Subject: Floor track for our handling robots

Hello,

We build fenced cells in which one six-axis robot arm serves several stations. We need a floor track that carries the arm along the line as a seventh axis. We expect to take 40 a year.

The arm and its 58 kg gripper are bought complete. The arm weighs 1,540 kg, reaches 3.0 m and carries 245 kg at its flange, so workpieces go up to 187 kg. Its foot takes eight M24 bolts on an 800 mm circle, in four pairs at 7.5° either side of the diagonals, and has two 45 mm locating bores at opposite corners. In an emergency stop it tips its base with 32 kN m. When it swings hard it pulls along the track with up to 7.9 kN.

We need at least 5.2 m of working travel at 1 m/s, and a return to each stop within ±0.1 mm. The track may take up 9 m by 1.6 m of floor, and the arm's mounting face may be at most 550 mm above it. The slab can be drilled, but no anchor may pull with more than 30 kN. Nothing longer than 4.5 m gets through our doors, and the crane lifts 2 tonnes.

Grinding dust and dropped scraps fall on the track, so its running surfaces should be sheltered from above. Fitters teach the arm from inside the fence, so no fingertip may reach the drive's nip points (ISO 13857). The supply is 380 V, and power, signals and air must reach the arm over the whole travel.

We are aiming at a build cost of 30,000 dollars without arm and gripper. We know you as a welding and machining shop. At this volume we won't pay for dies, and your own mills don't take long weldments, so please keep outside machining to what accuracy demands.

Regards

The designer's answer:

**What the arm does to the floor**

The arm decides most of this. Arm, load and a carriage of about 485 kg make 2.27 t, or 22 kN. The 32 kN m of an emergency stop is the larger load, and it can come from any direction.

I look first at a narrow bed with rails 500 apart. With feet that stand 145 outside the beam centres, the studs are 790 apart, and the stop lifts one side with 32 / 0.79 − 11 = 29 kN. With the rails 890 apart the studs are 1,180 apart, and that falls to 27 − 11 = 16 kN. With the carriage right over a foot, that one takes about 70% of it, less 1.3 kN of the bed's own weight, so I take 10 kN on one foot. With just two anchors, both outside the stud, the floor plate would pry about its outer edge, 130 from the stud and 32 from the anchors. Each would then pull with 10 × 130 / 32 / 2 = 20 kN. An askew stop can lift a foot with 17 kN, which would make it about 34, over the 30 allowed. So each plate has a second pair of anchors, inward of the stud. Such plates would hold the narrow bed too, but its trough would be only 500 − 150 = 350 wide, and the chain's guides and the pinion's guard take 290 + 136 = 426. So the bed is wide.

The doors forbid one long bed. I use two welded 4 m sections, joined by M20 bolts and 16 mm dowels outside the beams and by fishplates inside.

**A straight track from crooked weldments**

Each beam is a 150 × 200 hollow section with a 12 wall, in S235. Aluminium profiles of this stiffness would work against the cost aim. The most loaded beam carries 47 kN between feet 850 apart. That is about 47,000 × 850 / 8 = 5.0 kN m, or 13 MPa. The wall is set by the weld toes at the foot gussets, which I estimate at 64 MPa with the rated load at full side reach and want to confirm with strain gauges. How many such swings the welds outlast has still to be worked out.

A 4 m weldment won't come out straight. So the rails lie on welded pads, and every bar that becomes a seat has 4 mm to spare. The section is straightened, stress-relieved and gantry-milled outside. Pads, rack seat, shoulders and flange faces are then ground in one set-up. On the bed, only these faces and the fishplate seats need accuracy. The rest of it is sawn, profile-cut or bent, with no dies.

Each beam carries a size 45 profile rail, and each rail has three long preloaded blocks at 380 pitch. A stop askew to the track loads a corner block most. Along the track it would be 32 / 0.76 / 2 = 21 kN, across it 32 / 0.89 / 3 = 12, and at the worst angle √(21² + 12²) = 24, plus 4 of weight. That is 28 kN against a rating of 94.5.

**Moving 2.3 tonnes at 1 m/s**

A ball screw is out. A 63 mm screw 7 m long whirls at about 320 rpm, and with a lead of 40 it would have to turn at 1,500. I choose a ground helical rack, module 3, along the inner side of the right beam, with a 20-tooth pinion that moves 200 mm a turn. A 10:1 planetary reducer and a 3 kW servo at 3,000 rpm then give exactly 1 m/s.

Thrust at full speed is 9.5 × 10 × 0.9 / 0.0318 = 2.7 kN, 8 kN at peak. Up to 0.67 m/s it is 4 kN, 12 at peak. The arm can pull with 7.9 kN, so at full speed almost nothing is left, and the controller must slow the arm's first axis above 0.67 m/s. A larger motor would cure this, but works against the cost aim. So I must ask you whether your cycle allows the slowing; if not, the larger motor goes in. The 25 N m brake holds 25 × 10 / 0.0318 = 7.9 kN, so friction is its only reserve. That isn't shown to be enough: the motor needs a stronger brake, or the least friction of reducer and rails must be worked out before release.

Reducer and motor stand on a slotted C45 plate. Two bolts in a push block set the mesh to 0.08 mm of backlash, and four M12 screws clamp the plate. Slackened, it slides back 9, which leaves the teeth 3 apart, so the drive lifts out whole. A sheet guard closes in the pinion and its felt oiling wheel, with gaps of 4 along most of its edge.

**Carriage and arm foot**

The carriage is a 1,020 × 1,490 plate, 31 thick. It is cut from stock bought stress-relieved and ground, so after cutting we just skim, drill, tap and ream it. Four milled risers take the arm's bolts and locating sleeves. They are 89 high, which leaves room for deep M24 threads and lets the arm's cables pass beneath its foot. An emergency stop along a diagonal is the worst for them: one riser carries 32 / 0.8 + 5 = 45 kN down and the opposite one 35 kN up.

The drive stands 730 along the track from the arm's first axis. At its very limit the lower arm passes the motor by an estimated 13 mm, which must be checked on the first track.

As for the gripper, 187 kg at 733 from the wrist axis is 1,345 N m. With about 320 for the gripper itself, that is 85% of what I estimate for the arm's fourth axis, which its maker must confirm.

**Stopping**

Software stops the carriage 240 before the buffers. If that fails, a cam trips a roller switch at 200. The drive needs an estimated 190 to stop from full speed, so only 10 are left. A delay of 10 ms in switch and amplifier would use them up, so the stop must be measured on the first track, and the switches moved inward if it runs longer. If the drive fails, the two buffers at that end must take all the energy. The moving mass has 2,270 × 1² / 2 = 1,135 J, and the motor's rotor adds to that. Together it is what the drive's 8 kN take up in those 190, about 8,000 × 0.19 = 1,520 J. Two buffers 80 long would absorb 1,500 J, which isn't enough. So they are 120 long and absorb 1,500 × 120 / 80 = 2,250 J, pushing no harder. The cams stand 145 out of the carriage, 40 more than short buffers would need, so that the switches still trip at 200. Each buffer can push with 30 kN, 130 above the upper end bolts. This bends the end plate to 204 MPa, which is why it is S355.

**Cables**

A bought energy chain runs in the trough. It is fixed near mid-stroke, so it needs only about half the travel plus its loop. Eight lines carry track power, encoder, two arm supplies, signals, air, earth and the lubricator. They drop through a window in the trough floor, pass under the left beam and end at a connector box outside it, so nothing stands in the chain's lane.

**Putting it together**

Floor plates are anchored first. The sections are lowered over their studs, joined and levelled on M20 bolts. The master rail goes against its ground shoulder and the second rail is aligned to it. Racks are set with a gauge rack and only then dowelled. Floors and switches follow, then blocks, carriage, drive, guard, lubricator and chain. End plates and covers close the bed, and the arm comes last. The covers unscrew from outside, which opens the rails for service.

**Against the brief**

- Travel: met, 5.73 m between software limits, for the 5.2 asked.
- Speed: met at 1 m/s, but not together with the arm's hardest swing, which stays open.
- Return to a stop: to be tested. Tooth play of 0.08 and 5 arcmin in the reducer (0.046 at the rack) make ±0.063 mm.
- Floor space: met, 8.12 × 1.44 m over screw heads and guard, within 9 × 1.6.
- Mounting face: met, 500 mm, with 550 allowed.
- Anchors: met. A stop square to the track lifts a foot with 10 kN. An askew one, midway between feet, brings 32 / 0.85 / 2 = 19 kN along the track and 32 / 1.18 / 2 = 14 across it. If only four feet took it, one would lift with √(19² + 14²) − 7 = 17 kN. The floor plate's inner anchors lie 138 from the stud and the outer ones 98, so the outer pair takes more: 17 × 138 / 236 / 2 = 5 kN on each, of 30. The price is 80 holes in the slab instead of 40.
- Doors and crane: met. The longest piece is 4.0 m, and the doors pass 4.5. A bare section weighs about 0.9 t, and the arm is the heaviest lift, at 1.54 t for a crane of 2.
- Shelter: missed in part. Bent covers lie over the rails, but the rack is open to the trough. It has only its oiling, and will need cleaning. A thin steel strip along its top must roof the teeth. The pinion runs only 0.5 below the rack's top and the guard 4 above it, so the strip's clearance has to be worked out, and a fixing that leaves the rack's screws within reach.
- Fingertips: met. Most slots are 4 mm, and about 5 at inside corners, where the nearest teeth are 13 away and must be at least 10. Behind the rack the beam's rounded edge alone would leave an opening of about 11 at each end of the guard. At one end the oiling wheel meshes some 60 from it, at the other the pinion some 78, and the standard asks for at least 80. So a 16 × 3 filler strip is welded on the rack's shoulder and reaches over to the beam. It leaves less than 8, for which the standard asks for 20.
- Supply and lines to the arm: met, with a 380 V motor and the chain following the whole travel. At the near buffers its ends are 3.38 m apart, and with 0.47 for the bend that takes 3.85 of its 4.14 m.
- Cost: not costed, so the 30,000 dollars aren't shown. Bought parts, outside machining and our own hours must be priced first. Mild steel sections, narrow ground strips, tooling-free sheet work, a bought drive and the 3 kW motor serve it.

**A bare rack**

The model that follows has no roof over the rack's teeth yet. It must get one before it is released.

design.py (build123d, millimetres) builds the pieces and their assembly, and ends with product, the parts list, where each made piece names the folder of its shop programs. Its other words: bodies: what moves as one, the first standing still; joins: how the copies of a body hold; joints: a tree, each at 0 in the pose drawn; stops: copies that meet at the end of a range; loops: pins that close a linkage; couples: gears, screws, belts and cables; followers: pushed along until they touch; cables: drawn only; order: each copy with the way it comes from, and how far; show: about six seconds of the product at work; stands: false if it is held, hung or bolted down; mounted: what a wall, door or bench holds; carries: the load of its use; yearly: how many are made in a year; spec: the ratings, loads, sizes and flows of such a product; drives: what moves each axis; tools: tool points with their payload; tolerances: datums, sizes and fits that matter, by piece. Part 1 of 4:

FILE: design.py
"""Floor track (seventh axis), 8 m long, with rack drive and energy chain, carrying a bought six-axis arm. It works inside a fenced cell."""
import math
from bisect import bisect
from functools import cache
from itertools import accumulate

from build123d import *


# Stock and threads
SHEET, BRACKET_T, RIB_T, GUSSET_T, FLOOR_PLATE_T, PLATE_T = 3.04, 6.35, 9.53, 15.88, 19.05, 25.4
CARRIAGE_STOCK = 31.75  # bought stress-relieved and rotary-ground from 38.1, flat within 0.2
BEND_R = {SHEET: 4, BRACKET_T: 10}
PITCH = {5: 0.8, 6: 1, 8: 1.25, 10: 1.5, 12: 1.75, 16: 2, 20: 2.5, 24: 3}
CLEAR = {5: 5.5, 6: 6.6, 8: 9, 10: 11, 12: 13.5, 16: 18, 20: 22, 24: 26}
SHEET_HOLE = 7.5  # M6, with room for the weldment's scatter
LEAD_IN = 0.5
CAP_GRIP = 0.1  # plastic caps and plugs are this much larger than their holes
DOWEL_GRIP = 0.03  # holes for pressed dowels are reamed this much under
# Every bar and plate that becomes a seat of the bed is TRUING thicker than its screws and loads need. Each is drawn as at the weldment's
# lowest spot, where only the wheel's SKIM comes off; where the weldment stands higher, the gantry mill first takes up to TRUING more
TRUING, SKIM = 4, 0.4

# Bed: two welded sections, bolted end to end
SECTION = 4000
BED = 2 * SECTION
BEAM_X, BEAM_W, BEAM_H, BEAM_TOP = 445, 150, 200, 300
BEAM_WALL, BEAM_R = 12, 24  # hot-finished; 64 MPa at a gusset's weld toe with the rated load at full side reach
BEAM_IN, BEAM_OUT, BEAM_Z, BEAM_BOTTOM = BEAM_X - BEAM_W / 2, BEAM_X + BEAM_W / 2, BEAM_TOP - BEAM_H / 2, BEAM_TOP - BEAM_H
FLANGE_T = PLATE_T - SKIM
BEAM_L = SECTION - 2 * FLANGE_T
TROUGH = 2 * BEAM_IN
EAR_OUT, EAR_BOTTOM, EAR_TOP, EAR_RIB_L, CORNER_R = 600, 65, 270, 85, 8
EAR_X, JOINT_DOWEL_D = 566, 16
EAR_HOLES, EAR_DOWELS = [(EAR_X, 117), (EAR_X, 217)], [(EAR_X, 167)]
END_BOLTS = [(BEAM_X, 160), (BEAM_X, 275)]
CROSS_W, CROSS_H, CROSS_WALL, CROSS_R, CROSS_TOP = 140, 70, 6, 12, 187
DECK_W, DECK_T, DECK_TOP = 275, 10, 140
DECK_HOLES = [(x, y) for x in (-200, 200) for y in (-85, 40)]
FOOT_PITCH = 850
FOOT_YS = [k * FOOT_PITCH for k in range(-2, 3)]
CROSS_END = BEAM_L / 2 - DECK_W - CROSS_W / 2
CROSS_YS = [-CROSS_END, *FOOT_YS[1:-1], CROSS_END]

# Bare seats at each section's ends, finished with the rail seats, and the straps that bridge them at the joint
SEAT_T, STRAP_T = 12 + TRUING - SKIM, 10
DECK_SEAT, DECK_SEAT_Y, DECK_SEAT_HOLES = (180, 50), 85, [(-60, 0), (0, 0), (60, 0)]
SIDE_SEAT, SIDE_SEAT_Y, SIDE_SEAT_Z, SIDE_SEAT_HOLES = (70, 70), 68, 249, [(-17, 0), (17, 0)]

# Feet
FOOT_L, FOOT_W, FOOT_T, FOOT_OUT, FOOT_BOLT_X = 240, 170, 30, 635, 590
JACK_HOLES, STUD_HOLE = [(0, -58), (0, 58)], 20
GUSSET_H, GUSSET_TIP, GUSSET_TOE, LIFTING_EYE, LIFTING_EYE_D = 115, 25, 10, (46, 36), 34
FLOOR_PLATE_W, FLOOR_PLATE_L, FLOOR_PLATE_OUT, FLOOR_PLATE_R, ANCHOR_EDGE = 300, 290, 720, 15, 32
FLOOR_PLATE_MID = FLOOR_PLATE_OUT - FLOOR_PLATE_W / 2 - FOOT_BOLT_X
ANCHOR_HOLES = [(FLOOR_PLATE_MID + r * (FLOOR_PLATE_W / 2 - ANCHOR_EDGE), s * (FLOOR_PLATE_L / 2 - ANCHOR_EDGE)) for r in (-1, 1) for s in (-1, 1)]
JACK_L, STUD_L = 120, 135
# In service every floor plate is anchored. The arm's emergency stop can lift a foot with 17 kN, which is 5 kN on each of its outer anchors
ANCHOR_TOP = 60  # the anchors go 130 into the slab and are drawn from the floor up

# End plates, buffers, guard
END_HALF, END_TOP, NOTCH_HALF, NOTCH_Z, END_R = 525, 450, 325, 188, 15
BUFFER_X, BUFFER_Z, BUFFER_D, BUFFER_L, BUFFER_STUD = 400, 405, 80, 120, 45
GUARD_TOP, GUARD_LIP, GUARD_WINDOW = 700, 45, 46

# Rail covers
COVER_W, COVER_H, COVER_SEAM, COVER_NOTCH = 100, 205, 1, (120, 32)
COVER_SCREW_END, COVER_SCREW_PITCH, COVER_SCREW_Z = 155, 615, 268
COVER_SCREW_YS = list(range(COVER_SCREW_END, SECTION, COVER_SCREW_PITCH))
LONG_COVER = 2155
SHORT_COVER = SECTION - LONG_COVER
TIE_X, TIE_W, TIE_HOLE_Y, TIE_XS = 480, 56, 25, (-15, 15)
SPLICE_L = 80
SPLICE_HOLES = [(x, s * TIE_HOLE_Y) for s in (-1, 1) for x in TIE_XS]
CLEAT_LEG, CLEAT_T = 40, 6
COVER_UNDER = END_TOP - SHEET

# Trough floor and chain guides
FLOOR_W, END_FLOOR_L, MIDDLE_FLOOR_L, FLOOR_LIP = 660, 1710, 1850, 49
FLOOR_TOP = CROSS_TOP + SHEET
FLOOR_SCREW_X, FLOOR_SCREW_Y = 305, 35
CROSS_HOLES = [(x * FLOOR_SCREW_X, y * FLOOR_SCREW_Y) for x in (-1, 1) for y in (-1, 1)]
FLOOR_HOLES = [(x * FLOOR_SCREW_X, y + FLOOR_SCREW_Y) for y in CROSS_YS[2:] for x in (-1, 1)]
CHAIN_X, GUIDE_SPAN, GUIDE_H, GUIDE_FOOT, END_GUIDE_L, MIDDLE_GUIDE_L = -70, 290, 75, 65, 1570, 1750
BAR, BAR_HOLES = (190, 30, 16), [(-80, 0), (80, 0)]

# Size 45 profile rails and long flanged blocks (ISO 12090-1)
PAD_W, PAD_T = 80, 16 + TRUING - SKIM
# The shoulders of master rail and racks are strips on the bars' raw lands, which they overhang to let the wheel run out
SHOULDER_W, SHOULDER_H, RUN_OUT = 8 + TRUING - SKIM, 6, 1
RACK_SHOULDER_H = 25  # fills the gap behind the racks, so that no finger passes the pinions' guard
FILLER, FILLER_X = (16, BEAM_L - 2, 3), BEAM_IN + 3  # lies on the rack shoulder and reaches over to the beam's rounded edge, between the flanges
RAIL_W, RAIL_H, RAIL_WAIST, RAIL_PITCH, RAIL_HOLE, RAIL_SINK_D, RAIL_SINK, CAP_T = 45, 38, 33, 105, 14, 20, 17, 4
LONG_RAIL, SHORT_RAIL = 30, 23  # holes in a length
RAIL_HOLES = LONG_RAIL + 2 * SHORT_RAIL
RAIL_START = SECTION - RAIL_HOLES * RAIL_PITCH / 2
RAIL_YS = [RAIL_START + (k + 0.5) * RAIL_PITCH for k in range(RAIL_HOLES)]
PAD_HOLES = [(0, y - SECTION / 2) for y in RAIL_YS if y < SECTION]
RAIL_Z = BEAM_TOP + PAD_T
BLOCK_W, BLOCK_BODY, BLOCK_L, BLOCK_STEEL, BLOCK_H, BLOCK_GAP, BLOCK_FLANGE, BLOCK_PITCH = 120, 86, 171, 129, 60, 9.5, 22, 380
BLOCK_HOLES = [(x, y) for x in (-50, 50) for y in (-40, 40)]

# Helical rack and pinion, 200 mm a turn
MODULE, TOOTH_PITCH, PRESSURE, BACKLASH = 3, 10, 20, 0.08
HELIX = math.degrees(math.acos(math.pi * MODULE / TOOTH_PITCH))
PINION_TEETH, FELT_TEETH = 20, 18
PINION_R, FELT_R = (teeth * TOOTH_PITCH / 2 / math.pi for teeth in (PINION_TEETH, FELT_TEETH))
PINION_FACE, PINION_L, PINION_HUB, SHAFT_SHOULDER = 28, 40, 54, 50
SPLINE_D, SPLINE_MODULE, SPLINE_TEETH, SPLINE_GRIP = 40, 2, 18, 0.02  # DIN 5480 W 40 x 2 x 18; the pinion is shrunk on
RETAINER_D, RETAINER_T = 50, 6
RACK_SIDE, RACK_L, RACK_COUNT, RACK_START, RACK_HOLE_PITCH, RACK_HOLE_X, RACK_SINK = 29, 1000, 7, 150, 125, -9, 9
RACK_HOLES = [(RACK_HOLE_X, (k + 0.5) * RACK_HOLE_PITCH) for k in range(RACK_L // RACK_HOLE_PITCH)]
RACK_DOWELS = [(RACK_HOLE_X, 35), (RACK_HOLE_X, RACK_L - 35)]
RACK_GAP = SHOULDER_W  # the racks' backs lie against a shoulder that is cut parallel to the master rail's
RACK_X, RACK_Z = BEAM_IN - RACK_GAP, BEAM_TOP - RACK_SIDE
LEDGE_W, LEDGE_H = 32, 21 + TRUING - SKIM
# Each rack is set to the one before with a gauge rack and screwed down; only then is the seat reamed through its first pin hole.
LEDGE_HOLES, LEDGE_DOWELS = (sorted((x - RACK_GAP, (RACK_START + start + y) % SECTION - SECTION / 2) for start in range(0, SECTION, RACK_L) for x, y in holes) for holes in (RACK_HOLES, RACK_DOWELS[:1]))
DOWEL_D, DOWEL_L = 8, 40
DOWEL_SEAT, JOINT_DOWEL_SEAT = DOWEL_D - DOWEL_GRIP, JOINT_DOWEL_D - DOWEL_GRIP
PITCH_LINE = RACK_X - RACK_SIDE + MODULE
MESH_Z = RACK_Z + RACK_SIDE / 2
PINION_Z = MESH_Z - PINION_FACE / 2
FELT_FACE, FELT_BORE = 26, 12

# Carriage; its places count from the arm's first axis
ARM_Y, ARM_Z = 5470, 500
CARRIAGE_W, CARRIAGE_FRONT, CARRIAGE_REAR, CARRIAGE_T = 1020, -870, 620, 31
CARRIAGE_WINDOW, NOSE_WINDOW, REAR_BAY, REAR_BAY_R = 380, 124, (500, 220), 50
CARRIAGE_Z = RAIL_Z + BLOCK_H
CARRIAGE_TOP = CARRIAGE_Z + CARRIAGE_T
BLOCKS = [(s * BEAM_X, k * BLOCK_PITCH) for k in (-1, 0, 1) for s in (-1, 1)]
BLOCK_SCREWS = [(x + u, y + v) for x, y in BLOCKS for u, v in BLOCK_HOLES]
ARM_BOLT_R, ARM_BOLT_SPREAD, ARM_FOOT_T = 400, 7.5, 50  # the arm's base: four pairs of M24 on an 800 circle
RISER, RISER_H = 140, ARM_Z - CARRIAGE_TOP
RISER_AT = ARM_BOLT_R * math.sqrt(0.5)
RISER_TAPS = [(ARM_BOLT_R * math.cos(a) - RISER_AT, ARM_BOLT_R * math.sin(a) - RISER_AT) for a in (math.radians(45 + s * ARM_BOLT_SPREAD) for s in (-1, 1))]
RISER_SCREWS, RISER_DOWELS, RISER_THREAD, RISER_SINK_D, RISER_SINK = [(-42, -42), (42, 42)], [(0, -52), (0, 52)], 42, 33, 22
RISER_DOWEL_OUT, RISER_DOWEL_DEPTH = 16, 18  # how far the dowels stand out of the carriage plate, and their room in a riser
DOWEL_SLOT, DOWEL_SLOT_W = 2, DOWEL_D + 0.06  # one dowel places a riser; the other floats toward it in a slot, and only sets the angle
SLEEVE_D, SLEEVE_BORE, SLEEVE_L, SLEEVE_SEAT, SLEEVE_PLAY = 45, 25, 30, 15, 0.04
SLEEVE_SLOT = 1  # the second sleeve floats toward the first, and only sets the angle
QUARTERS = [Rot(0, 0, 90 * k) * Pos(RISER_AT, RISER_AT) for k in range(4)]
STRIKER, STRIKER_L, STRIKER_SINK = (70, 64), 30, 14
STRIKER_HOLES = [(x, CARRIAGE_Z + CARRIAGE_T / 2 - BUFFER_Z) for x in (-19, 19)]
M12_SINK_D, M8_SINK_D, M8_SINK = 20, 15, 9
CAM, CAM_RAMP, CAM_RISE, CAM_X, CAM_HOLES = (30, 340, 40), 30, 20, -306, [(0, 170), (0, 250)]
CAM_LEAD = 145  # a cam's nose stands this far out of the carriage, and trips its switch 200 before the buffers
CAM_ENDS = [Pos(CAM_X, CARRIAGE_FRONT - CAM_LEAD), Pos(CAM_X, CARRIAGE_REAR + CAM_LEAD) * Rot(0, 0, 180)]
CAM_WINDOW, CAM_WINDOW_D = (CAM_X, CARRIAGE_Z - CAM[2] / 2), 60  # in the end guard, for the nose when the buffers are pressed

# Drive: 180 frame servo on a 10:1 planetary reducer, on a plate that two screws push into mesh
DRIVE_X, DRIVE_Y = PITCH_LINE - PINION_R, -730  # the motor stands outside the swing of the arm's balancer
DRIVE_LEFT, DRIVE_RIGHT, DRIVE_W, DRIVE_T = -140, 100, 260, 20
DRIVE_SLOT, DRIVE_RETREAT = 11, 9  # the plate slides back until the teeth are 3 apart
TOOLING_HOLES = [(-78, 0), (78, 0), (0, -78), (0, 78)]
DRIVE_SCREWS = [(x, y) for x in (-112, 40) for y in (-109, 109)]
DRIVE_SLOTS = [(x + DRIVE_RETREAT - DRIVE_SLOT / 2, y) for x, y in DRIVE_SCREWS]
FRAME, RATIO, REDUCER_H, REDUCER_PILOT, REDUCER_CIRCLE, NOSE_D, REDUCER_SINK = 180, 10, 185, 130, 165, 100, 13  # the output is that of size 142
MOTOR_H, MOTOR_FLANGE, MOTOR_PILOT, MOTOR_CIRCLE, MOTOR_SHAFT, MOTOR_SHAFT_L = 345, 18, 114.3, 200, 35, 65
REDUCER_HOLES, MOTOR_HOLES = ([(x * circle / math.sqrt(8), y * circle / math.sqrt(8)) for x in (-1, 1) for y in (-1, 1)] for circle in (REDUCER_CIRCLE, MOTOR_CIRCLE))
MOTOR_PLUGS, MOTOR_PLUG_X, MOTOR_PLUG_Z = (-35, 10), -112, 280
DRIVE_TOP = CARRIAGE_TOP + DRIVE_T
PUSH, PUSH_GAP, PUSH_HOLES, PUSH_YS, PUSH_SCREW_L = (30, 170, 30), 12, [(0, -25), (0, 25)], (-65, 65), 60
PUSH_X, PUSH_Z = DRIVE_X + DRIVE_LEFT - PUSH_GAP - PUSH[0] / 2, 14

# Lubrication
FELT_AT = (PITCH_LINE - FELT_R, DRIVE_Y + 14 * TOOTH_PITCH)
PUMP_AT, STAND_W, STAND_H, STAND_FOOT = (-335, DRIVE_Y - 25), 150, 360, 90
STAND_HOLES, PUMP_HOLES = [(-45, 55), (45, 55)], [(-50, 342), (50, 342)]
PUMP_W, PUMP_DEEP, PUMP_Z, TANK_H, PUMP_HEAD_H, PUMP_SHIFT = 130, 110, 90, 125, 110, -35
MANIFOLD, MANIFOLD_AT, MANIFOLD_HOLES, OIL_HOLE, OIL_HOLE_D = (150, 24, 20), (0, DRIVE_Y + 30), [(-66, 0), (66, 0)], (-225, DRIVE_Y + 30), 12

# Finger guard round both pinions
PAN_X, PAN_Y, PAN_Z, PAN_L, PAN_FLANGE, PAN_GAP, GROMMET_SEAT = 234, DRIVE_Y + 60, 243, 250, 40, 4, 10
PAN_FLOOR = BEAM_IN - LEDGE_W - PAN_GAP - PAN_X
APRON_X, APRON_H, APRON_L, APRON_HOLES = BEAM_X - PAD_W / 2 - PAN_GAP - SHEET, CARRIAGE_Z - BEAM_TOP - PAN_GAP, PAN_L - PAN_GAP, [(24, -100), (24, 100)]
PAN_HOLES, PAN_OIL_HOLE = [(PAN_X - x, y) for x, y in APRON_HOLES], (FELT_AT[1] - PAN_Y, CARRIAGE_Z - 30)

# Energy chain
LINK, LINK_W, LINK_H, CHEEK, LINK_PIN, LINK_PLAY, LINK_STOP, CROSSBAR, SEPARATOR = 90, 240, 80, 10, 24, 0.25, 16, (54, 8), (3, 20)
LINK_BEND, LINK_BACK = 35, 0.2  # pre-cambered, it sags 50 over its longest free run; the stop lugs inside the cheeks aren't drawn
CHAIN_START, LOWER_RUN, UPPER_RUN = 3720, 14, 18
LOOP = [15, 45, 75, 105, 135, 161, 172, 176, 179]  # heading of each link
CAMBER = [182, 184, 186, 188, 190]
CHAIN_Z = FLOOR_TOP + SHEET + LINK_H / 2
HEADINGS = [0] * LOWER_RUN + LOOP + [180] * UPPER_RUN + CAMBER


def chain_pins(headings):
    return list(accumulate((Vector(0, -LINK, 0).rotate(Axis.X, -a) for a in headings), initial=Vector(CHAIN_X, CHAIN_START, CHAIN_Z)))


PINS = chain_pins(HEADINGS)
LUG_Y, LUG_L, LUG_T = 80, 100, 6
LUG_DROP = CHAIN_Z - FLOOR_TOP - BAR[2]
TOW_W, TOW_LEG, TOW_HOLE_Y = BAR[0], 85, 62
TOW_H = PINS[-1].Z - LUG_DROP - CARRIAGE_TOP
TOW_AT = (CHAIN_X, PINS[-1].Y + LUG_Y + TOW_HOLE_Y - ARM_Y)
TOW_HOLES = [(x, TOW_HOLE_Y - BRACKET_T) for x in (-60, 60)]
# Place across the chain and diameter; air, earth and the separator lie between signals and power
LANES = {"encoder": (-68, 9), "arm signal": (-52, 12), "lubricator": (-37, 7), "air": (-22, 12), "earth": (-7, 7), "wrist power": (14, 17), "arm power": (38, 20), "motor": (61, 15)}
CARRIAGE_EARTH, EARTH_LUG_T, EARTH_LUG_L, EARTH_WASHER_T = (CHAIN_X + LANES["earth"][0], -370), 1.2, 25, 0.8

# Connector box outside the left beam: the lines drop through a window in the floor and pass under the beam to its glands
BOX, BOX_WALL, BOX_Y, BOX_Z, BOX_BARS = (190, 500, 90), 4, 4725, 125, (-268, 268)
FEED, FEED_R, FEED_Y = (180, 140), 20, 4520
GLAND_X, GLAND_GAP, TERMINAL_Z, SOCKET_YS, AIR_Y = -63, 16, 45, (-190, -95, 0, 95), 190
GLAND_SIZES = [(9, 20, 22), (13, 24, 24), (17, 29, 27), (21, 36, 31)]  # EN 62444 M16, M20, M25 and M32: largest cable, flats, height
LINES = {"bed earth": 7, "near switch": 6, "sensor": 5, **{lane: d for lane, (_, d) in LANES.items()}, "far switch": 6}
GLANDS = [next(size[1:] for size in GLAND_SIZES if d <= size[0]) for d in LINES.values()]
GLAND_EDGES = list(accumulate((flats + GLAND_GAP for flats, _ in GLANDS), initial=0))
GLAND_YS = {line: (a + b - GLAND_EDGES[-1]) / 2 for line, a, b in zip(LINES, GLAND_EDGES, GLAND_EDGES[1:])}

# A limit switch at each end and the reference sensor at the near one; places count from the lever's pivot
SWITCH_Y, SWITCH_Z, LEVER_L, ROLLER_D, SWITCH_W = 245, 296, 52, 18, 40
SWITCH_HOLES, SWITCH_MOUNTS = [(-88, -15), (-28, 15)], [(-30, -62), (30, -62)]  # EN 50041: two of the holes on 30 x 60
HOLDER_FROM, HOLDER_TO, HOLDER_LOW, HOLDER_HIGH, HOLDER_TAB, HOLDER_REACH, HOLDER_SLOT = -100, 92, -80, 26, 42, 80, 10
HOLDER_RELIEF = (8, 22)
SENSOR_AT, SENSOR_D, SENSOR_HOLE, SENSOR_L, SENSOR_UP = (60, HOLDER_TO - HOLDER_TAB / 2), 18, 18.5, 50, 13

# Six-axis arm, 245 kg at 3.0 m
SHOULDER_OUT, SHOULDER_UP, LOWER_ARM, ELBOW_UP, FOREARM_L, WRIST_L = 350, 780, 1145, 200, 1462, 220
POSE = [95, -63, 60, 0, 0, 0]
LIMITS = [(-170, 170), (-65, 85), (-180, 70), (-300, 300), (-130, 130), (-360, 360)]
ARM_RATIOS, ARM_SPEEDS = [200, 260, 260, 210, 220, 130], [100, 88, 90, 140, 110, 180]
BIG_MOTOR, SMALL_MOTOR = (190, 305, 30), (120, 200, 15)  # square, length, the wall it stands on
REDUCERS = {"turntable": (560, 95, 130), "shoulder": (480, 115, 0), "elbow": (320, 95, 0), "forearm": (250, 90, 50), "wrist": (200, 60, 0)}  # diameter, length, bore
BASE_H, BASE_REAR, TURNTABLE_Z, MOTOR_1_X, MOTOR_4_Y = 200, -627, 300, -165, 77
SHOULDER_Y, ELBOW_Y, HOUSING_REAR, HOUSING_FRONT = 10, -70, -150, 270
FORK_GAP, FORK_W, FORK_THROAT, GEAR_Y, WRIST_NOSE = 210, 310, 250, 145, 135
WRIST_GEARS = [40, 85, 112]  # pitch radii
WRIST_GEAR_XS = [FOREARM_L - WRIST_GEARS[2] - 2 * WRIST_GEARS[1] - WRIST_GEARS[0], FOREARM_L - WRIST_GEARS[2] - WRIST_GEARS[1], FOREARM_L]
BALANCER_Y, TRUNNION, CRANK, CAN_R, CAN_REAR, CAN_FRONT, ROD_L = -372, (-350, 670), (30, 260), 165, -230, 372, 480
TOOL_HOLES = [(80 * math.cos(k * math.pi / 3), 80 * math.sin(k * math.pi / 3)) for k in range(6)]  # ISO 9409-1-160-6-M10
TOOL_PINS, TOOL_PIN_D, TOOL_PIN_L = [(0, -80)], 10, 20  # that standard's 10 H7 pin hole
SWIVEL_L, GRIPPER, JAW, JAW_STROKE = 120, (260, 1400, 220), (15, 540, 250), 140
# Sections of the castings: along, across from and to, high from and to, fullness, widest line
BASE_ROWS = [(0, -330, 330, -330, 330, 3, 0), (70, -325, 325, -325, 325, 2.8, 0), (140, -305, 305, -305, 305, 2.2, 0), (BASE_H, -295, 295, -295, 295, 2, 0)]
FRAME_ROWS = [(325, -255, 255, -275, 255, 2.2, 0), (430, -215, 215, -385, 215, 3, -90), (560, -130, 155, -545, 70, 4, -240), (720, -102, 130, -618, -70, 6, -350), (1050, -100, 128, -620, -80, 6, -350)]
LOWER_ROWS = [(-215, -316, -114, -230, 215, 6, 0), (60, -318, -114, -272, 205, 6, 0), (270, -332, -125, -330, 135, 5, -60), (620, -345, -165, -280, 122, 4.5, -70), (950, -336, -174, -212, 130, 5, -30), (1100, -328, -174, -182, 158, 6, 0), (1307, -326, -174, -172, 162, 6, 0)]
HOUSING_ROWS = [(HOUSING_REAR, -120, 160, 75, 322, 3.5, 200), (-60, -150, 170, 10, 338, 3.5, 200), (100, -150, 170, 25, 335, 3.5, 200), (HOUSING_FRONT, -130, 168, 70, 330, 3, 200)]
WRIST_ROWS = [(975, -118, 118, -118, 118, 2, 0), (1060, -142, 142, -128, 128, 3.5, 0), (1250, -150, 150, -150, 150, 6, 0), (1410, -150, 150, -168, 168, 6, 0), (1630, -150, 150, -168, 168, 6, 0)]
STRAP_XS, HOLDER_ZS, HOSE_X, CONDUIT_D = (470, 940), (-130, 85), 815, 40
FACET, LOWER_TAPS = 4, [(634, -89), (266, -130), (230, -130), (286, -40), (253, -40)]  # the lower arm's flat flank and the holes in it

ON, UNDER = (Align.CENTER, Align.CENTER, Align.MIN), (Align.CENTER, Align.CENTER, Align.MAX)
ALONG, CORNER = (Align.CENTER, Align.MIN, Align.MIN), (Align.MIN, Align.MIN)


# ---------------------------------------------------------------- features that many pieces share
def level(z):
    return Plane.XY.offset(z)


def side(y):
    """A plane at y, seen from the front: its x is x, its y is z, and it faces -y."""
    return Plane.XZ.offset(-y)


def both(points):
    return [(s * x, y) for s in (-1, 1) for x, y in points]


def spread(places, points):
    """The points of a pattern, repeated at each place."""
    return [tuple((place * Pos(*point)).position)[:2] for place in places for point in points]


def holes(face, points, d, depth):
    with Locations(face), Locations(*points):
        Cylinder(d / 2, depth, align=UNDER, mode=Mode.SUBTRACT)


def bosses(face, points, d, height):
    with Locations(face), Locations(*points):
        Cylinder(d / 2, height, align=ON)


def blind_holes(face, points, d, depth, point_angle=118):
    holes(face, points, d, depth)
    with Locations(face.offset(-depth)), Locations(*points):
        Cone(0, d / 2, d / 2 / math.tan(math.radians(point_angle / 2)), align=UNDER, mode=Mode.SUBTRACT)


def tap_drill(m):
    return round(m - PITCH[m], 1)


def drill_depth(m, thread):
    return thread + 3 * PITCH[m]


def blind_threads(face, points, m, thread, point_angle=118):
    holes(face, points, m, thread)
    blind_holes(face, points, tap_drill(m), drill_depth(m, thread), point_angle)


def bent_angle(a, b, t):
    """Section of a sheet bent once: the outer corner at the origin, leg a along x and leg b along y."""
    with BuildSketch() as section:
        Polygon((0, 0), (a, 0), (a, t), (t, t), (t, b), (0, b), align=None)
        fillet(section.vertices().sort_by_distance((t, t, 0))[0], BEND_R[t])
        fillet(section.vertices().sort_by_distance((0, 0, 0))[0], BEND_R[t] + t)
    return section.sketch


def box_tube(w, h, wall, r):
    with BuildSketch() as section:
        RectangleRounded(w, h, r)
        RectangleRounded(w - 2 * wall, h - 2 * wall, r - wall, mode=Mode.SUBTRACT)
    return section.sketch


def outline(face, *points):
    """A closed polygon on a plane, facing the way the plane does."""
    area = sum(a[0] * b[1] - a[1] * b[0] for a, b in zip(points, points[1:] + points[:1]))
    with BuildSketch(face) as shape:
        Polygon(*(points if area > 0 else points[::-1]), align=None)
    return shape.sketch


def drilled_flat(size, t, points, d):
    with BuildPart() as flat:
        Box(*size, t, align=ON)
        holes(level(t), points, d, t)
    return flat.part


# ---------------------------------------------------------------- bed
BEAM_COVER_HOLES = [(y - SECTION / 2, COVER_SCREW_Z - BEAM_Z) for y in COVER_SCREW_YS]
BEAM_SWITCH_HOLES = both([(SECTION / 2 - SWITCH_Y + y, SWITCH_Z + z - BEAM_Z) for y, z in SWITCH_MOUNTS])
BEAM_SEAT_HOLES = both([(SECTION / 2 - SIDE_SEAT_Y, SIDE_SEAT_Z + z - BEAM_Z) for z, _ in SIDE_SEAT_HOLES])
DECK_RELIEFS = [(x, DECK_SEAT_Y - FLANGE_T - DECK_W / 2) for x, _ in DECK_SEAT_HOLES]


def side_beam(hand):
    with BuildPart() as beam:
        extrude(Plane.XZ * box_tube(BEAM_W, BEAM_H, BEAM_WALL, BEAM_R), BEAM_L / 2, both=True)
        holes(Plane.YZ.offset(BEAM_W / 2), BEAM_COVER_HOLES, 6, BEAM_WALL)
        holes(Plane.YZ.offset(BEAM_WALL - BEAM_W / 2), BEAM_SWITCH_HOLES, 8, BEAM_WALL)  # for switch brackets and earth leads
        holes(Plane.YZ.offset(BEAM_WALL - BEAM_W / 2), BEAM_SEAT_HOLES, CLEAR[12], BEAM_WALL)  # vents, and room for the side seats' tap
        holes(level(BEAM_H / 2), [(x, hand * y) for x, y in PAD_HOLES], 12, BEAM_WALL)  # tapped in line with the rail pad
    return beam.part


def make_right_beam():
    return side_beam(1)


def make_left_beam():
    return side_beam(-1)


def make_cross_member():
    with BuildPart() as member:
        extrude(Plane.YZ * box_tube(CROSS_W, CROSS_H, CROSS_WALL, CROSS_R), TROUGH / 2, both=True)
        holes(level(CROSS_H / 2), CROSS_HOLES, 6, CROSS_WALL)
    return member.part


def make_end_deck():
    with BuildPart() as deck:
        Box(TROUGH, DECK_W, DECK_T, align=ON)
        holes(level(DECK_T), DECK_HOLES + DECK_RELIEFS, CLEAR[12], DECK_T)
    return deck.part


def make_beam_flange():
    with BuildPart() as flange:
        with BuildSketch() as plate:
            Polygon((BEAM_IN, EAR_BOTTOM), (EAR_OUT, EAR_BOTTOM), (EAR_OUT, EAR_TOP), (BEAM_OUT, EAR_TOP), (BEAM_OUT, BEAM_TOP), (BEAM_IN, BEAM_TOP), align=None)
            fillet(plate.vertices().group_by(Axis.X)[-1], CORNER_R)
        extrude(amount=FLANGE_T / 2, both=True)
        holes(level(FLANGE_T / 2), END_BOLTS, 20, FLANGE_T)
        holes(level(FLANGE_T / 2), EAR_HOLES, CLEAR[20], FLANGE_T)
        holes(level(FLANGE_T / 2), EAR_DOWELS, JOINT_DOWEL_SEAT, FLANGE_T)
    return flange.part


def make_flange_rib():
    reach = EAR_OUT - CORNER_R - BEAM_OUT
    with BuildPart() as rib:
        extrude(outline(Plane.XY, (0, 0), (reach, 0), (reach, CORNER_R), (CORNER_R, EAR_RIB_L), (0, EAR_RIB_L)), RIB_T / 2, both=True)
    return rib.part


def make_foot_plate():
    with BuildPart() as foot:
        with Locations((FOOT_OUT - FOOT_W / 2 - FOOT_BOLT_X, 0)):
            Box(FOOT_W, FOOT_L, FOOT_T, align=ON)
        holes(level(FOOT_T), JACK_HOLES, 20, FOOT_T)
        holes(level(FOOT_T), [(0, 0)], STUD_HOLE, FOOT_T)
    return foot.part


def make_foot_gusset():
    reach = FOOT_OUT - BEAM_OUT
    with BuildPart() as gusset:
        extrude(outline(Plane.XY, (0, 0), (reach, 0), (reach, GUSSET_TOE), (GUSSET_TIP, GUSSET_H), (0, GUSSET_H)), GUSSET_T / 2, both=True)
        holes(level(GUSSET_T / 2), [LIFTING_EYE], LIFTING_EYE_D, GUSSET_T)
    return gusset.part


def make_floor_plate():
    with BuildPart() as plate:
        with BuildSketch(), Locations((FLOOR_PLATE_MID, 0)):
            RectangleRounded(FLOOR_PLATE_W, FLOOR_PLATE_L, FLOOR_PLATE_R)
        extrude(amount=FLOOR_PLATE_T)
        holes(level(FLOOR_PLATE_T), [(0, 0)], 16, FLOOR_PLATE_T)
        holes(level(FLOOR_PLATE_T), ANCHOR_HOLES, CLEAR[16], FLOOR_PLATE_T)
    return plate.part


def make_rail_pad():
    with BuildPart() as pad:
        Box(PAD_W, SECTION, PAD_T + SKIM, align=ON)
        with Locations((0, 0, PAD_T)):
            Box(RAIL_W + 2 * RUN_OUT, SECTION, SKIM, align=ON, mode=Mode.SUBTRACT)
        holes(level(PAD_T), PAD_HOLES, 12, PAD_T)
    return pad.part


def shoulder_strip(height):
    with BuildPart() as strip:
        Box(SHOULDER_W, SECTION, height, align=ON)
    return strip.part


def make_rail_shoulder():
    return shoulder_strip(SHOULDER_H)


def make_rack_shoulder():
    return shoulder_strip(RACK_SHOULDER_H)


def make_filler_strip():
    with BuildPart() as strip:
        Box(*FILLER, align=ON)
    return strip.part


def make_rack_seat():
    with BuildPart() as seat:
        Box(LEDGE_W, SECTION, LEDGE_H, align=(Align.MAX, Align.CENTER, Align.MIN))
        Box(RACK_GAP - RUN_OUT, SECTION, LEDGE_H + SKIM, align=(Align.MAX, Align.CENTER, Align.MIN))
        holes(level(LEDGE_H), LEDGE_HOLES, 8, LEDGE_H)
        holes(level(LEDGE_H), LEDGE_DOWELS, DOWEL_SEAT, LEDGE_H)
    return seat.part


DECK_STRAP, SIDE_STRAP = ((w, l + 2 * y) for (w, l), y in ((DECK_SEAT, DECK_SEAT_Y), (SIDE_SEAT, SIDE_SEAT_Y)))
DECK_STRAP_HOLES = spread([Pos(0, -DECK_SEAT_Y), Pos(0, DECK_SEAT_Y)], DECK_SEAT_HOLES)
SIDE_STRAP_HOLES = spread([Pos(0, -SIDE_SEAT_Y), Pos(0, SIDE_SEAT_Y)], SIDE_SEAT_HOLES)


def make_deck_seat():
    return drilled_flat(DECK_SEAT, SEAT_T, DECK_SEAT_HOLES, 10)


def make_side_seat():
    return drilled_flat(SIDE_SEAT, SEAT_T, SIDE_SEAT_HOLES, 10)


def make_deck_fishplate():
    return drilled_flat(DECK_STRAP, STRAP_T, DECK_STRAP_HOLES, CLEAR[10])


def make_side_fishplate():
    return drilled_flat(SIDE_STRAP, STRAP_T, SIDE_STRAP_HOLES, CLEAR[10])


def make_end_plate():
    with BuildPart() as plate:
        with BuildSketch() as shape:
            Polygon((0, EAR_BOTTOM), (EAR_OUT, EAR_BOTTOM), (EAR_OUT, EAR_TOP), (END_HALF, EAR_TOP), (END_HALF, END_TOP), (NOTCH_HALF, END_TOP), (NOTCH_HALF, NOTCH_Z), (0, NOTCH_Z), align=None)
            fillet(shape.vertices().filter_by_position(Axis.X, NOTCH_HALF, NOTCH_HALF), END_R)
            fillet(shape.vertices().filter_by_position(Axis.X, END_HALF, EAR_OUT), CORNER_R)
            mirror(about=Plane.YZ)
        extrude(amount=PLATE_T)
        holes(level(PLATE_T), both(END_BOLTS), CLEAR[20], PLATE_T)
        holes(level(PLATE_T), both(EAR_HOLES), 20, PLATE_T)
        holes(level(PLATE_T), BUFFER_HOLES, CLEAR[12], PLATE_T)
        holes(level(PLATE_T), CLEAT_HOLES, 6, PLATE_T)
    return plate.part


BUFFER_HOLES = both([(BUFFER_X, BUFFER_Z)])
CLEAT_HOLES = both([(TIE_X + x, COVER_UNDER - TIE_HOLE_Y) for x in TIE_XS])


def make_end_guard():
    with BuildPart() as guard:
        with BuildSketch(level(EAR_BOTTOM)):
            with Locations((-EAR_OUT, 0)):
                add(bent_angle(EAR_OUT, GUARD_LIP, SHEET))
            mirror(about=Plane.YZ)
        extrude(amount=GUARD_TOP - EAR_BOTTOM)
        fillet(guard.edges().filter_by(Axis.X).group_by(Axis.Y)[-1], CORNER_R)
        holes(side(0), both(EAR_HOLES), CLEAR[20], SHEET)
        holes(side(0), both(END_BOLTS) + BUFFER_HOLES, GUARD_WINDOW, SHEET)
        holes(side(0), [CAM_WINDOW], CAM_WINDOW_D, SHEET)
    return guard.part


def cover_holes(length):
    """Holes in a cover's top (x, y) and in its skirt (y, z), from its outer corner."""
    top = [(TIE_X + x - BEAM_OUT - SHEET, y) for y in (TIE_HOLE_Y, length - TIE_HOLE_Y) for x in TIE_XS]
    return top, [(y, COVER_SCREW_Z - END_TOP) for y in COVER_SCREW_YS if y < length]


def rail_cover(length, mirrored):
    top, skirt = cover_holes(length)
    with BuildPart() as cover:
        with BuildSketch(side(length - COVER_SEAM / 2)):
            add(bent_angle(COVER_W, COVER_H, SHEET), rotation=180)
        extrude(amount=length - COVER_SEAM)
        with Locations((0, 0, -COVER_H)):  # clears the flange's ear
            Box(4 * SHEET, *COVER_NOTCH, align=ALONG, mode=Mode.SUBTRACT)
        holes(Plane.XY, top, SHEET_HOLE, SHEET)
        holes(Plane.YZ, skirt, SHEET_HOLE, SHEET)
        if mirrored:
            mirror(about=Plane.YZ, mode=Mode.REPLACE)
    return cover.part


def make_long_cover_right():
    return rail_cover(LONG_COVER, False)


def make_long_cover_left():
    return rail_cover(LONG_COVER, True)


def make_short_cover_right():
    return rail_cover(SHORT_COVER, False)


def make_short_cover_left():
    return rail_cover(SHORT_COVER, True)


def make_cover_splice():
    return drilled_flat((TIE_W, SPLICE_L), BRACKET_T, SPLICE_HOLES, 6)


def make_cover_cleat():
    with BuildPart() as cleat:
        extrude(outline(Plane.YZ, (0, 0), (CLEAT_LEG, 0), (CLEAT_LEG, CLEAT_T), (CLEAT_T, CLEAT_T), (CLEAT_T, CLEAT_LEG), (0, CLEAT_LEG)), TIE_W / 2, both=True)
        holes(level(CLEAT_T), [(x, TIE_HOLE_Y) for x in TIE_XS], 6, CLEAT_T)
        holes(side(0), [(x, TIE_HOLE_Y) for x in TIE_XS], CLEAR[6], CLEAT_T)
    return cleat.part


def trough_floor(length):
    with BuildPart() as floor:
        with BuildSketch(Plane.YZ), Locations((length, SHEET)):
            add(bent_angle(length - COVER_SEAM / 2, FLOOR_LIP, SHEET), rotation=180)
        extrude(amount=FLOOR_W / 2, both=True)
        holes(level(SHEET), FLOOR_HOLES, SHEET_HOLE, SHEET)
    return floor.part


def make_end_floor():
    return trough_floor(END_FLOOR_L)


def make_middle_floor():
    return trough_floor(MIDDLE_FLOOR_L)


FEED_AT = (-CHAIN_X, BED - SECTION / 2 - FEED_Y)


def make_feed_floor():
    with BuildPart() as floor:
        add(make_middle_floor())
        with BuildSketch(), Locations(FEED_AT):
            RectangleRounded(*FEED, FEED_R)
        extrude(amount=SHEET, mode=Mode.SUBTRACT)
    return floor.part


def chain_guide(length):
    with BuildPart() as guide:
        extrude(Plane.XZ * bent_angle(GUIDE_FOOT, GUIDE_H, SHEET), (length - COVER_SEAM) / 2, both=True)
    return guide.part


def make_end_guide():
    return chain_guide(END_GUIDE_L)


def make_middle_guide():
    return chain_guide(MIDDLE_GUIDE_L)


def make_mounting_bar():
    return drilled_flat(BAR[:2], BAR[2], BAR_HOLES, 8)


def make_switch_bracket():
    tab_from = HOLDER_TO - HOLDER_TAB
    with BuildPart() as bracket:
        with BuildSketch(Plane.YZ):
            with Locations((HOLDER_FROM, HOLDER_LOW)):
                Rectangle(tab_from - HOLDER_FROM, HOLDER_HIGH - HOLDER_LOW, align=CORNER)
            with Locations((tab_from, HOLDER_HIGH)):
                Rectangle(*HOLDER_RELIEF, align=(Align.MAX, Align.MAX), mode=Mode.SUBTRACT)
        extrude(amount=BRACKET_T)
        with BuildSketch(side(HOLDER_TO)), Locations((0, HOLDER_HIGH)):
            add(bent_angle(HOLDER_HIGH - HOLDER_LOW, HOLDER_REACH, BRACKET_T), rotation=-90)
        extrude(amount=HOLDER_TAB)
        with BuildSketch(Plane.YZ), Locations(*SWITCH_MOUNTS):
            SlotCenterToCenter(HOLDER_SLOT, CLEAR[8])
        extrude(amount=BRACKET_T, mode=Mode.SUBTRACT)
        holes(Plane.YZ.offset(BRACKET_T), SWITCH_HOLES, 5, BRACKET_T)
        holes(level(HOLDER_HIGH), [SENSOR_AT], SENSOR_HOLE, BRACKET_T)
    return bracket.part


# ---------------------------------------------------------------- carriage and drive
CARRIAGE_TAPS = {
    20: spread(QUARTERS, RISER_SCREWS),
    12: spread([Pos(DRIVE_X, DRIVE_Y)], DRIVE_SCREWS) + spread([Pos(PUSH_X, DRIVE_Y)], PUSH_HOLES),
    10: spread([Pos(*TOW_AT)], TOW_HOLES) + spread([Pos(*PUMP_AT)], STAND_HOLES) + [FELT_AT],
    8: spread(CAM_ENDS, CAM_HOLES) + [CARRIAGE_EARTH],
    6: spread([Pos(*MANIFOLD_AT)], MANIFOLD_HOLES) + spread([Pos(0, PAN_Y)], PAN_HOLES) + spread([Pos(APRON_X, PAN_Y)], APRON_HOLES),
}
CARRIAGE_EDGES = [side(CARRIAGE_FRONT), Plane((0, CARRIAGE_REAR, 0), (-1, 0, 0), (0, 1, 0))]
EDGE_TAPS, EDGE_THREAD = both([(BUFFER_X + x, CARRIAGE_T / 2) for x, _ in STRIKER_HOLES]), 24


def make_carriage_plate():
    top = level(CARRIAGE_T)
    with BuildPart() as plate:
        with BuildSketch():
            with Locations((0, (CARRIAGE_FRONT + CARRIAGE_REAR) / 2)):
                RectangleRounded(CARRIAGE_W, CARRIAGE_REAR - CARRIAGE_FRONT, END_R)
            Circle(CARRIAGE_WINDOW / 2, mode=Mode.SUBTRACT)
            with Locations((0, CARRIAGE_REAR)):
                RectangleRounded(REAR_BAY[0], 2 * REAR_BAY[1], REAR_BAY_R, mode=Mode.SUBTRACT)
            with Locations((DRIVE_X, DRIVE_Y)):
                Circle(NOSE_WINDOW / 2, mode=Mode.SUBTRACT)
        extrude(amount=CARRIAGE_T)
        holes(top, BLOCK_SCREWS, CLEAR[12], CARRIAGE_T)
        holes(top, spread(QUARTERS, RISER_DOWELS), DOWEL_SEAT, CARRIAGE_T)
        holes(top, [OIL_HOLE], OIL_HOLE_D, CARRIAGE_T)
        for m, points in CARRIAGE_TAPS.items():
            holes(top, points, m, CARRIAGE_T)
        for edge in CARRIAGE_EDGES:
            blind_threads(edge, EDGE_TAPS, 12, EDGE_THREAD)
    return plate.part


def arm_riser(slot):
    top, bottom = level(RISER_H), Plane((0, 0, 0), (1, 0, 0), (0, 0, -1))
    with BuildPart() as riser:
        Box(RISER, RISER, RISER_H, align=ON)
        with BuildSketch(top):
            if slot:
                SlotCenterToCenter(slot, SLEEVE_D, rotation=45)
            else:
                Circle(SLEEVE_D / 2)
        extrude(amount=-SLEEVE_SEAT, mode=Mode.SUBTRACT)
        chamfer(riser.edges().group_by(Axis.Z)[-1], LEAD_IN)
        blind_holes(bottom, RISER_DOWELS, DOWEL_D - 0.2, RISER_DOWEL_DEPTH + 1, 140)
        holes(bottom, RISER_DOWELS[:1], DOWEL_D, RISER_DOWEL_DEPTH)
        with BuildSketch(bottom), Locations(RISER_DOWELS[1]):
            SlotCenterToCenter(DOWEL_SLOT, DOWEL_SLOT_W, rotation=90)
        extrude(amount=-RISER_DOWEL_DEPTH, mode=Mode.SUBTRACT)
        chamfer(riser.faces().sort_by(Axis.Z)[0].inner_wires().edges(), LEAD_IN)
        holes(top, RISER_SCREWS, CLEAR[20], RISER_H)
        holes(top, RISER_SCREWS, RISER_SINK_D, RISER_SINK)
        blind_threads(top, RISER_TAPS, 24, RISER_THREAD, 140)
    return riser.part


def make_arm_riser():
    return arm_riser(0)


def make_slotted_riser():
    return arm_riser(SLEEVE_SLOT)


def make_locating_sleeve():
    with BuildPart() as sleeve:
        Cylinder((SLEEVE_D - SLEEVE_PLAY) / 2, SLEEVE_L, align=ON)
        chamfer(sleeve.edges().filter_by(GeomType.CIRCLE), 2 * LEAD_IN)
        Hole(SLEEVE_BORE / 2)
    return sleeve.part


def make_striker():
    with BuildPart() as striker:
        Box(*STRIKER, STRIKER_L, align=ON)
        chamfer(striker.edges().group_by(Axis.Z)[-1], 2 * LEAD_IN)
        with Locations(level(STRIKER_L)), Locations(*STRIKER_HOLES):
            CounterBoreHole(CLEAR[12] / 2, M12_SINK_D / 2, STRIKER_SINK)
    return striker.part


def make_switch_cam():
    w, length, h = CAM
    ramp = CAM_RISE / math.tan(math.radians(CAM_RAMP))
    with BuildPart() as cam:
        extrude(outline(Plane.YZ, (0, 0), (length, 0), (length, h), (ramp, h), (0, h - CAM_RISE)), w / 2, both=True)
        with Locations(level(h)), Locations(*CAM_HOLES):
            CounterBoreHole(CLEAR[8] / 2, M8_SINK_D / 2, M8_SINK)
    return cam.part


def make_drive_plate():
    with BuildPart() as plate:
        with Locations(((DRIVE_LEFT + DRIVE_RIGHT) / 2, 0)):
            Box(DRIVE_RIGHT - DRIVE_LEFT, DRIVE_W, DRIVE_T, align=ON)
        Hole(REDUCER_PILOT / 2)
        chamfer(plate.edges().group_by(Axis.Z)[-1], LEAD_IN)
        with BuildSketch(), Locations(*DRIVE_SLOTS):
            SlotCenterToCenter(DRIVE_SLOT, CLEAR[12])
        extrude(amount=DRIVE_T, mode=Mode.SUBTRACT)
        holes(level(DRIVE_T), REDUCER_HOLES, CLEAR[12], DRIVE_T)
        holes(level(REDUCER_SINK), REDUCER_HOLES, M12_SINK_D, REDUCER_SINK)
        holes(level(DRIVE_T), TOOLING_HOLES, CLEAR[6], DRIVE_T)
    return plate.part


def make_push_block():
    with BuildPart() as block:
        Box(*PUSH, align=ON)
        holes(level(PUSH[2]), PUSH_HOLES, CLEAR[12], PUSH[2])
        holes(Plane.YZ.offset(PUSH[0] / 2), [(y, PUSH_Z) for y in PUSH_YS], 10, PUSH[0])
    return block.part


FLANK = math.atan(math.tan(math.radians(PRESSURE)) / math.cos(math.radians(HELIX)))  # pressure angle across the axis

def helical_wheel(teeth, face, backlash):
    """Left-handed involute teeth from z = 0 to face; at half height a tooth points along +x."""
    r = teeth * TOOTH_PITCH / 2 / math.pi
    base, root, tip = r * math.cos(FLANK), r - 1.25 * MODULE, r + MODULE
    twist = math.degrees(face * math.tan(math.radians(HELIX)) / r)

    def flank(radius, tooth, way):
        roll = math.acos(min(base / radius, 1))
        half = (TOOTH_PITCH / 2 - backlash) / 2 / r + math.tan(FLANK) - FLANK - math.tan(roll) + roll
        return Vector(radius, 0).rotate(Axis.Z, twist / 2 + 360 * tooth / teeth + way * math.degrees(half))

    radii = [base + (tip - base) * (k / 5) ** 1.5 for k in range(6)]
    with BuildSketch() as section:
        with BuildLine():
            for k in range(teeth):
                Line(flank(root, k, -1), flank(base, k, -1))
                Spline(*(flank(radius, k, -1) for radius in radii))
                RadiusArc(flank(tip, k, -1), flank(tip, k, 1), -tip)
                Spline(*(flank(radius, k, 1) for radius in radii))
                Line(flank(base, k, 1), flank(root, k, 1))
                RadiusArc(flank(root, k, 1), flank(root, k + 1, -1), -root)
        make_face()
    return Solid.extrude_linear_with_rotation(section.face(), (0, 0, 0), (0, 0, face), -twist)


def spline(z, grip=0):
    """Section of the reducer's splined shaft; its involute flanks are drawn straight"""
    root, tip = (SPLINE_D - 2.2 * SPLINE_MODULE - grip) / 2, (SPLINE_D - 0.2 * SPLINE_MODULE - grip) / 2
    tooth = ((root, -0.3), (tip, -0.12), (tip, 0.12), (root, 0.3))
    return outline(level(z), *(tuple(Vector(r, 0).rotate(Axis.Z, 360 * (k + part) / SPLINE_TEETH))[:2] for k in range(SPLINE_TEETH) for r, part in tooth))


def make_pinion():
    with BuildPart() as pinion:
        add(helical_wheel(PINION_TEETH, PINION_FACE, BACKLASH))
        Cylinder(PINION_HUB / 2, PINION_L, align=ON)
        extrude(spline(0, SPLINE_GRIP), PINION_L, mode=Mode.SUBTRACT)
    return pinion.part


def make_pinion_retainer():
    with BuildPart() as disc:
        Cylinder(RETAINER_D / 2, RETAINER_T, align=ON)
        chamfer(disc.edges().sort_by(Axis.Z)[-1], 2 * LEAD_IN)
        Hole(CLEAR[12] / 2)
    return disc.part


def make_pinion_guard():
    with BuildPart() as guard:
        with BuildSketch(Plane.XZ):
            with Locations((PAN_X, PAN_Z)):
                add(bent_angle(PAN_FLOOR, (CARRIAGE_Z - PAN_Z) / 2, SHEET))
            with Locations(Location((PAN_X + SHEET, CARRIAGE_Z), 180)):
                add(bent_angle(PAN_FLANGE, (CARRIAGE_Z - PAN_Z) / 2, SHEET))
        extrude(amount=PAN_L / 2, both=True)
        holes(level(CARRIAGE_Z), PAN_HOLES, CLEAR[6], SHEET)
        holes(Plane.YZ.offset(PAN_X + SHEET), [PAN_OIL_HOLE], GROMMET_SEAT, SHEET)
    return guard.part


def make_guard_cheek():
    """Its edge follows rack seat, rack, beam and rail pad."""
    seat, teeth, pad = PAN_X + PAN_FLOOR, RACK_X - RACK_SIDE - PAN_GAP, BEAM_X - PAD_W / 2 - PAN_GAP
    low, high = RACK_Z - PAN_GAP, BEAM_TOP + PAN_GAP
    with BuildPart() as cheek:
        with BuildSketch() as shape:
            Polygon((PAN_X, PAN_Z), (seat, PAN_Z), (seat, low), (teeth, low), (teeth, high), (pad, high), (pad, CARRIAGE_Z), (PAN_X, CARRIAGE_Z), align=None)
            fillet(shape.vertices(), PAN_GAP / 2)
        extrude(amount=SHEET / 2, both=True)
    return cheek.part


def make_guard_apron():
    with BuildPart() as apron:
        extrude(Plane.XZ * bent_angle(PAN_FLANGE, APRON_H, SHEET), APRON_L / 2, both=True)
        holes(level(SHEET), APRON_HOLES, CLEAR[6], SHEET)
    return apron.part


def make_towing_bracket():
    with BuildPart() as bracket:
        with BuildSketch(Plane.YZ):
            with Locations((-BRACKET_T, 0), Location((0, TOW_H), 180)):
                add(bent_angle(TOW_LEG, TOW_H / 2, BRACKET_T))
        extrude(amount=TOW_W / 2, both=True)
        holes(level(BRACKET_T), TOW_HOLES, CLEAR[10], BRACKET_T)
        holes(level(TOW_H), [(x, -TOW_HOLE_Y) for x, _ in BAR_HOLES], CLEAR[8], BRACKET_T)
    return bracket.part


def make_pump_stand():
    with BuildPart() as stand:
        extrude(Plane.YZ * bent_angle(STAND_FOOT, STAND_H, BRACKET_T), STAND_W / 2, both=True)
        holes(level(BRACKET_T), STAND_HOLES, CLEAR[10], BRACKET_T)
        holes(side(0), PUMP_HOLES, 6, BRACKET_T)
    return stand.part


# ---------------------------------------------------------------- standard parts
CAP_HEAD = {5: (8.5, 4), 6: (10, 5), 8: (13, 6), 10: (16, 8), 12: (18, 10), 20: (30, 17)}  # head, key
HEXAGON = {8: (13, 5.3, 6.8), 10: (16, 6.4, 8.4), 12: (18, 7.5, 10.8), 16: (24, 10, 14.8), 18: (24, 0, 4), 20: (30, 12.5, 18), 24: (36, 15, 21.5)}  # flats, head, nut
WASHER = {8: (8.4, 16, 1.6), 12: (13, 24, 2.5), 16: (17, 30, 3), 20: (21, 37, 3), 24: (25, 44, 4)}  # bore, outside, thickness


def hexagon(flats, z=0):
    with BuildSketch(level(z)) as shape:
        RegularPolygon(flats / 2, 6, major_radius=False)
    return shape.sketch


def make_cap_screw(m, length):
    head, key = CAP_HEAD[m]
    with BuildPart() as screw:
        Cylinder(head / 2, m, align=ON)
        Cylinder(m / 2, length, align=UNDER)
        extrude(hexagon(key, m), -0.55 * m, mode=Mode.SUBTRACT)
    return screw.part


def make_button_screw(length):
    with BuildPart() as screw:
        Cone(5.25, 2.8, 3.3, align=ON)
        Cylinder(3, length, align=UNDER)
        extrude(hexagon(4, 3.3), -2, mode=Mode.SUBTRACT)
    return screw.part


def make_hex_bolt(m, length):
    with BuildPart() as bolt:
        extrude(hexagon(HEXAGON[m][0]), HEXAGON[m][1])
        Cylinder(m / 2, length, align=UNDER)
    return bolt.part


def make_nut(m):
    with BuildPart() as nut:
        extrude(hexagon(HEXAGON[m][0]), HEXAGON[m][2])
        Hole(m / 2)
    return nut.part


def make_lock_nut():
    with BuildPart() as nut:
        add(make_nut(8))
        Cylinder(6, 9.2, align=ON)
        Hole(4)
    return nut.part


def make_washer(m):
    bore, outside, t = WASHER[m]
    with BuildPart() as washer:
        Cylinder(outside / 2, t, align=ON)
        Hole(bore / 2)
    return washer.part


def make_rod(d, length, align=UNDER):
    with BuildPart() as rod:
        Cylinder(d / 2, length, align=align)
    return rod.part


# ---------------------------------------------------------------- bought units of the track
def rail_section(play):
    w, waist, h = RAIL_W / 2 + play, RAIL_WAIST / 2 + play, RAIL_H
    half = [(w, 0), (w, 0.45 * h), (waist, 0.58 * h), (waist, 0.68 * h), (w, 0.8 * h), (w, h - 2 + play), (w - 2, h + play)]
    return outline(Plane.XZ, *half, *((-x, z) for x, z in reversed(half)))


def make_rail(count):
    with BuildPart() as rail:
        extrude(rail_section(0), -count * RAIL_PITCH)
        with Locations(*((0, (k + 0.5) * RAIL_PITCH, RAIL_H) for k in range(count))):
            CounterBoreHole(RAIL_HOLE / 2, RAIL_SINK_D / 2, RAIL_SINK)
    return rail.part


def make_guide_block():
    with BuildPart() as block:
        with Locations((0, 0, BLOCK_H)):
            Box(BLOCK_BODY, BLOCK_STEEL, BLOCK_H - BLOCK_GAP, align=UNDER)
            Box(BLOCK_W, BLOCK_STEEL, BLOCK_FLANGE, align=UNDER)
        with Locations((0, 0, BLOCK_GAP)):  # ball return caps and end seals
            Box(BLOCK_BODY - 2, BLOCK_L, BLOCK_H - BLOCK_GAP - 2, align=ON)
        extrude(rail_section(0.05), BLOCK_L, both=True, mode=Mode.SUBTRACT)
        holes(level(BLOCK_H), BLOCK_HOLES, 12, BLOCK_FLANGE)
    return block.part


def make_rack():
    """Its back lies at x = 0; at half height a gap is centred on each end."""
    lean = RACK_SIDE * math.tan(math.radians(HELIX))
    tip, root = -RACK_SIDE, 2.25 * MODULE - RACK_SIDE
    mouth, floor = TOOTH_PITCH / 4 + MODULE * math.tan(FLANK), TOOTH_PITCH / 4 - 1.25 * MODULE * math.tan(FLANK)
    gap = [(tip, -mouth), (root, -floor), (root, floor), (tip, mouth)]
    teeth = [(x, y + start + lean / 2) for start in range(-2 * TOOTH_PITCH, RACK_L + 2 * TOOTH_PITCH, TOOTH_PITCH) for x, y in gap]
    with BuildPart() as rack:
        extrude(outline(Plane.XY, *teeth, (0, teeth[-1][1]), (0, teeth[0][1])), math.hypot(RACK_SIDE, lean), dir=Vector(0, -lean, RACK_SIDE).normalized())
        Box(4 * RACK_SIDE, RACK_L, 4 * RACK_SIDE, align=(Align.CENTER, Align.MIN, Align.CENTER), mode=Mode.INTERSECT)
        with Locations(level(RACK_SIDE)), Locations(*RACK_HOLES):
            CounterBoreHole(5, 7.5, RACK_SINK)
        holes(level(RACK_SIDE), RACK_DOWELS, DOWEL_D, RACK_SIDE)
    return rack.part


def make_buffer():
    with BuildPart() as buffer:
        Cylinder(BUFFER_D / 2, BUFFER_L, align=ON)
        fillet(buffer.edges().sort_by(Axis.Z)[-1], 10)
        Cylinder(6, BUFFER_STUD, align=UNDER)
    return buffer.part


HUB_D, HUB_SCREW, HUB_SEAT, HUB_ACCESS = 74, (24, REDUCER_H - 25), 8, 16  # the input's clamping hub
SHOULDER_DROP = DRIVE_TOP - PINION_Z - PINION_L  # from the reducer's face to the shoulder of its shaft


def make_reducer_housing():
    with BuildPart() as housing:
        Box(FRAME, FRAME, REDUCER_H, align=ON)
        chamfer(housing.edges().filter_by(Axis.Z), 9)
        with BuildSketch(level(45), level(120)):  # seams of the ring gear
            Rectangle(FRAME, FRAME)
            RectangleRounded(FRAME - 4, FRAME - 4, 20, mode=Mode.SUBTRACT)
        extrude(amount=2, mode=Mode.SUBTRACT)
        Cylinder(REDUCER_PILOT / 2 - 0.02, 12, align=UNDER)
        Cylinder(NOSE_D / 2, SHOULDER_DROP - 4, align=UNDER)
        Hole(SHAFT_SHOULDER / 2 + 0.05)
        holes(level(100), [(0, 0)], 140, 80)
        holes(level(REDUCER_H), [(0, 0)], HUB_D + 0.1, REDUCER_H - 100)
        holes(side(-FRAME / 2), [HUB_SCREW], HUB_ACCESS, FRAME / 2)
        holes(level(REDUCER_H), [(0, 0)], MOTOR_PILOT, 5)
        holes(level(REDUCER_H), MOTOR_HOLES, 12, 24)
        holes(level(24), REDUCER_HOLES, 12, 24)
    return housing.part
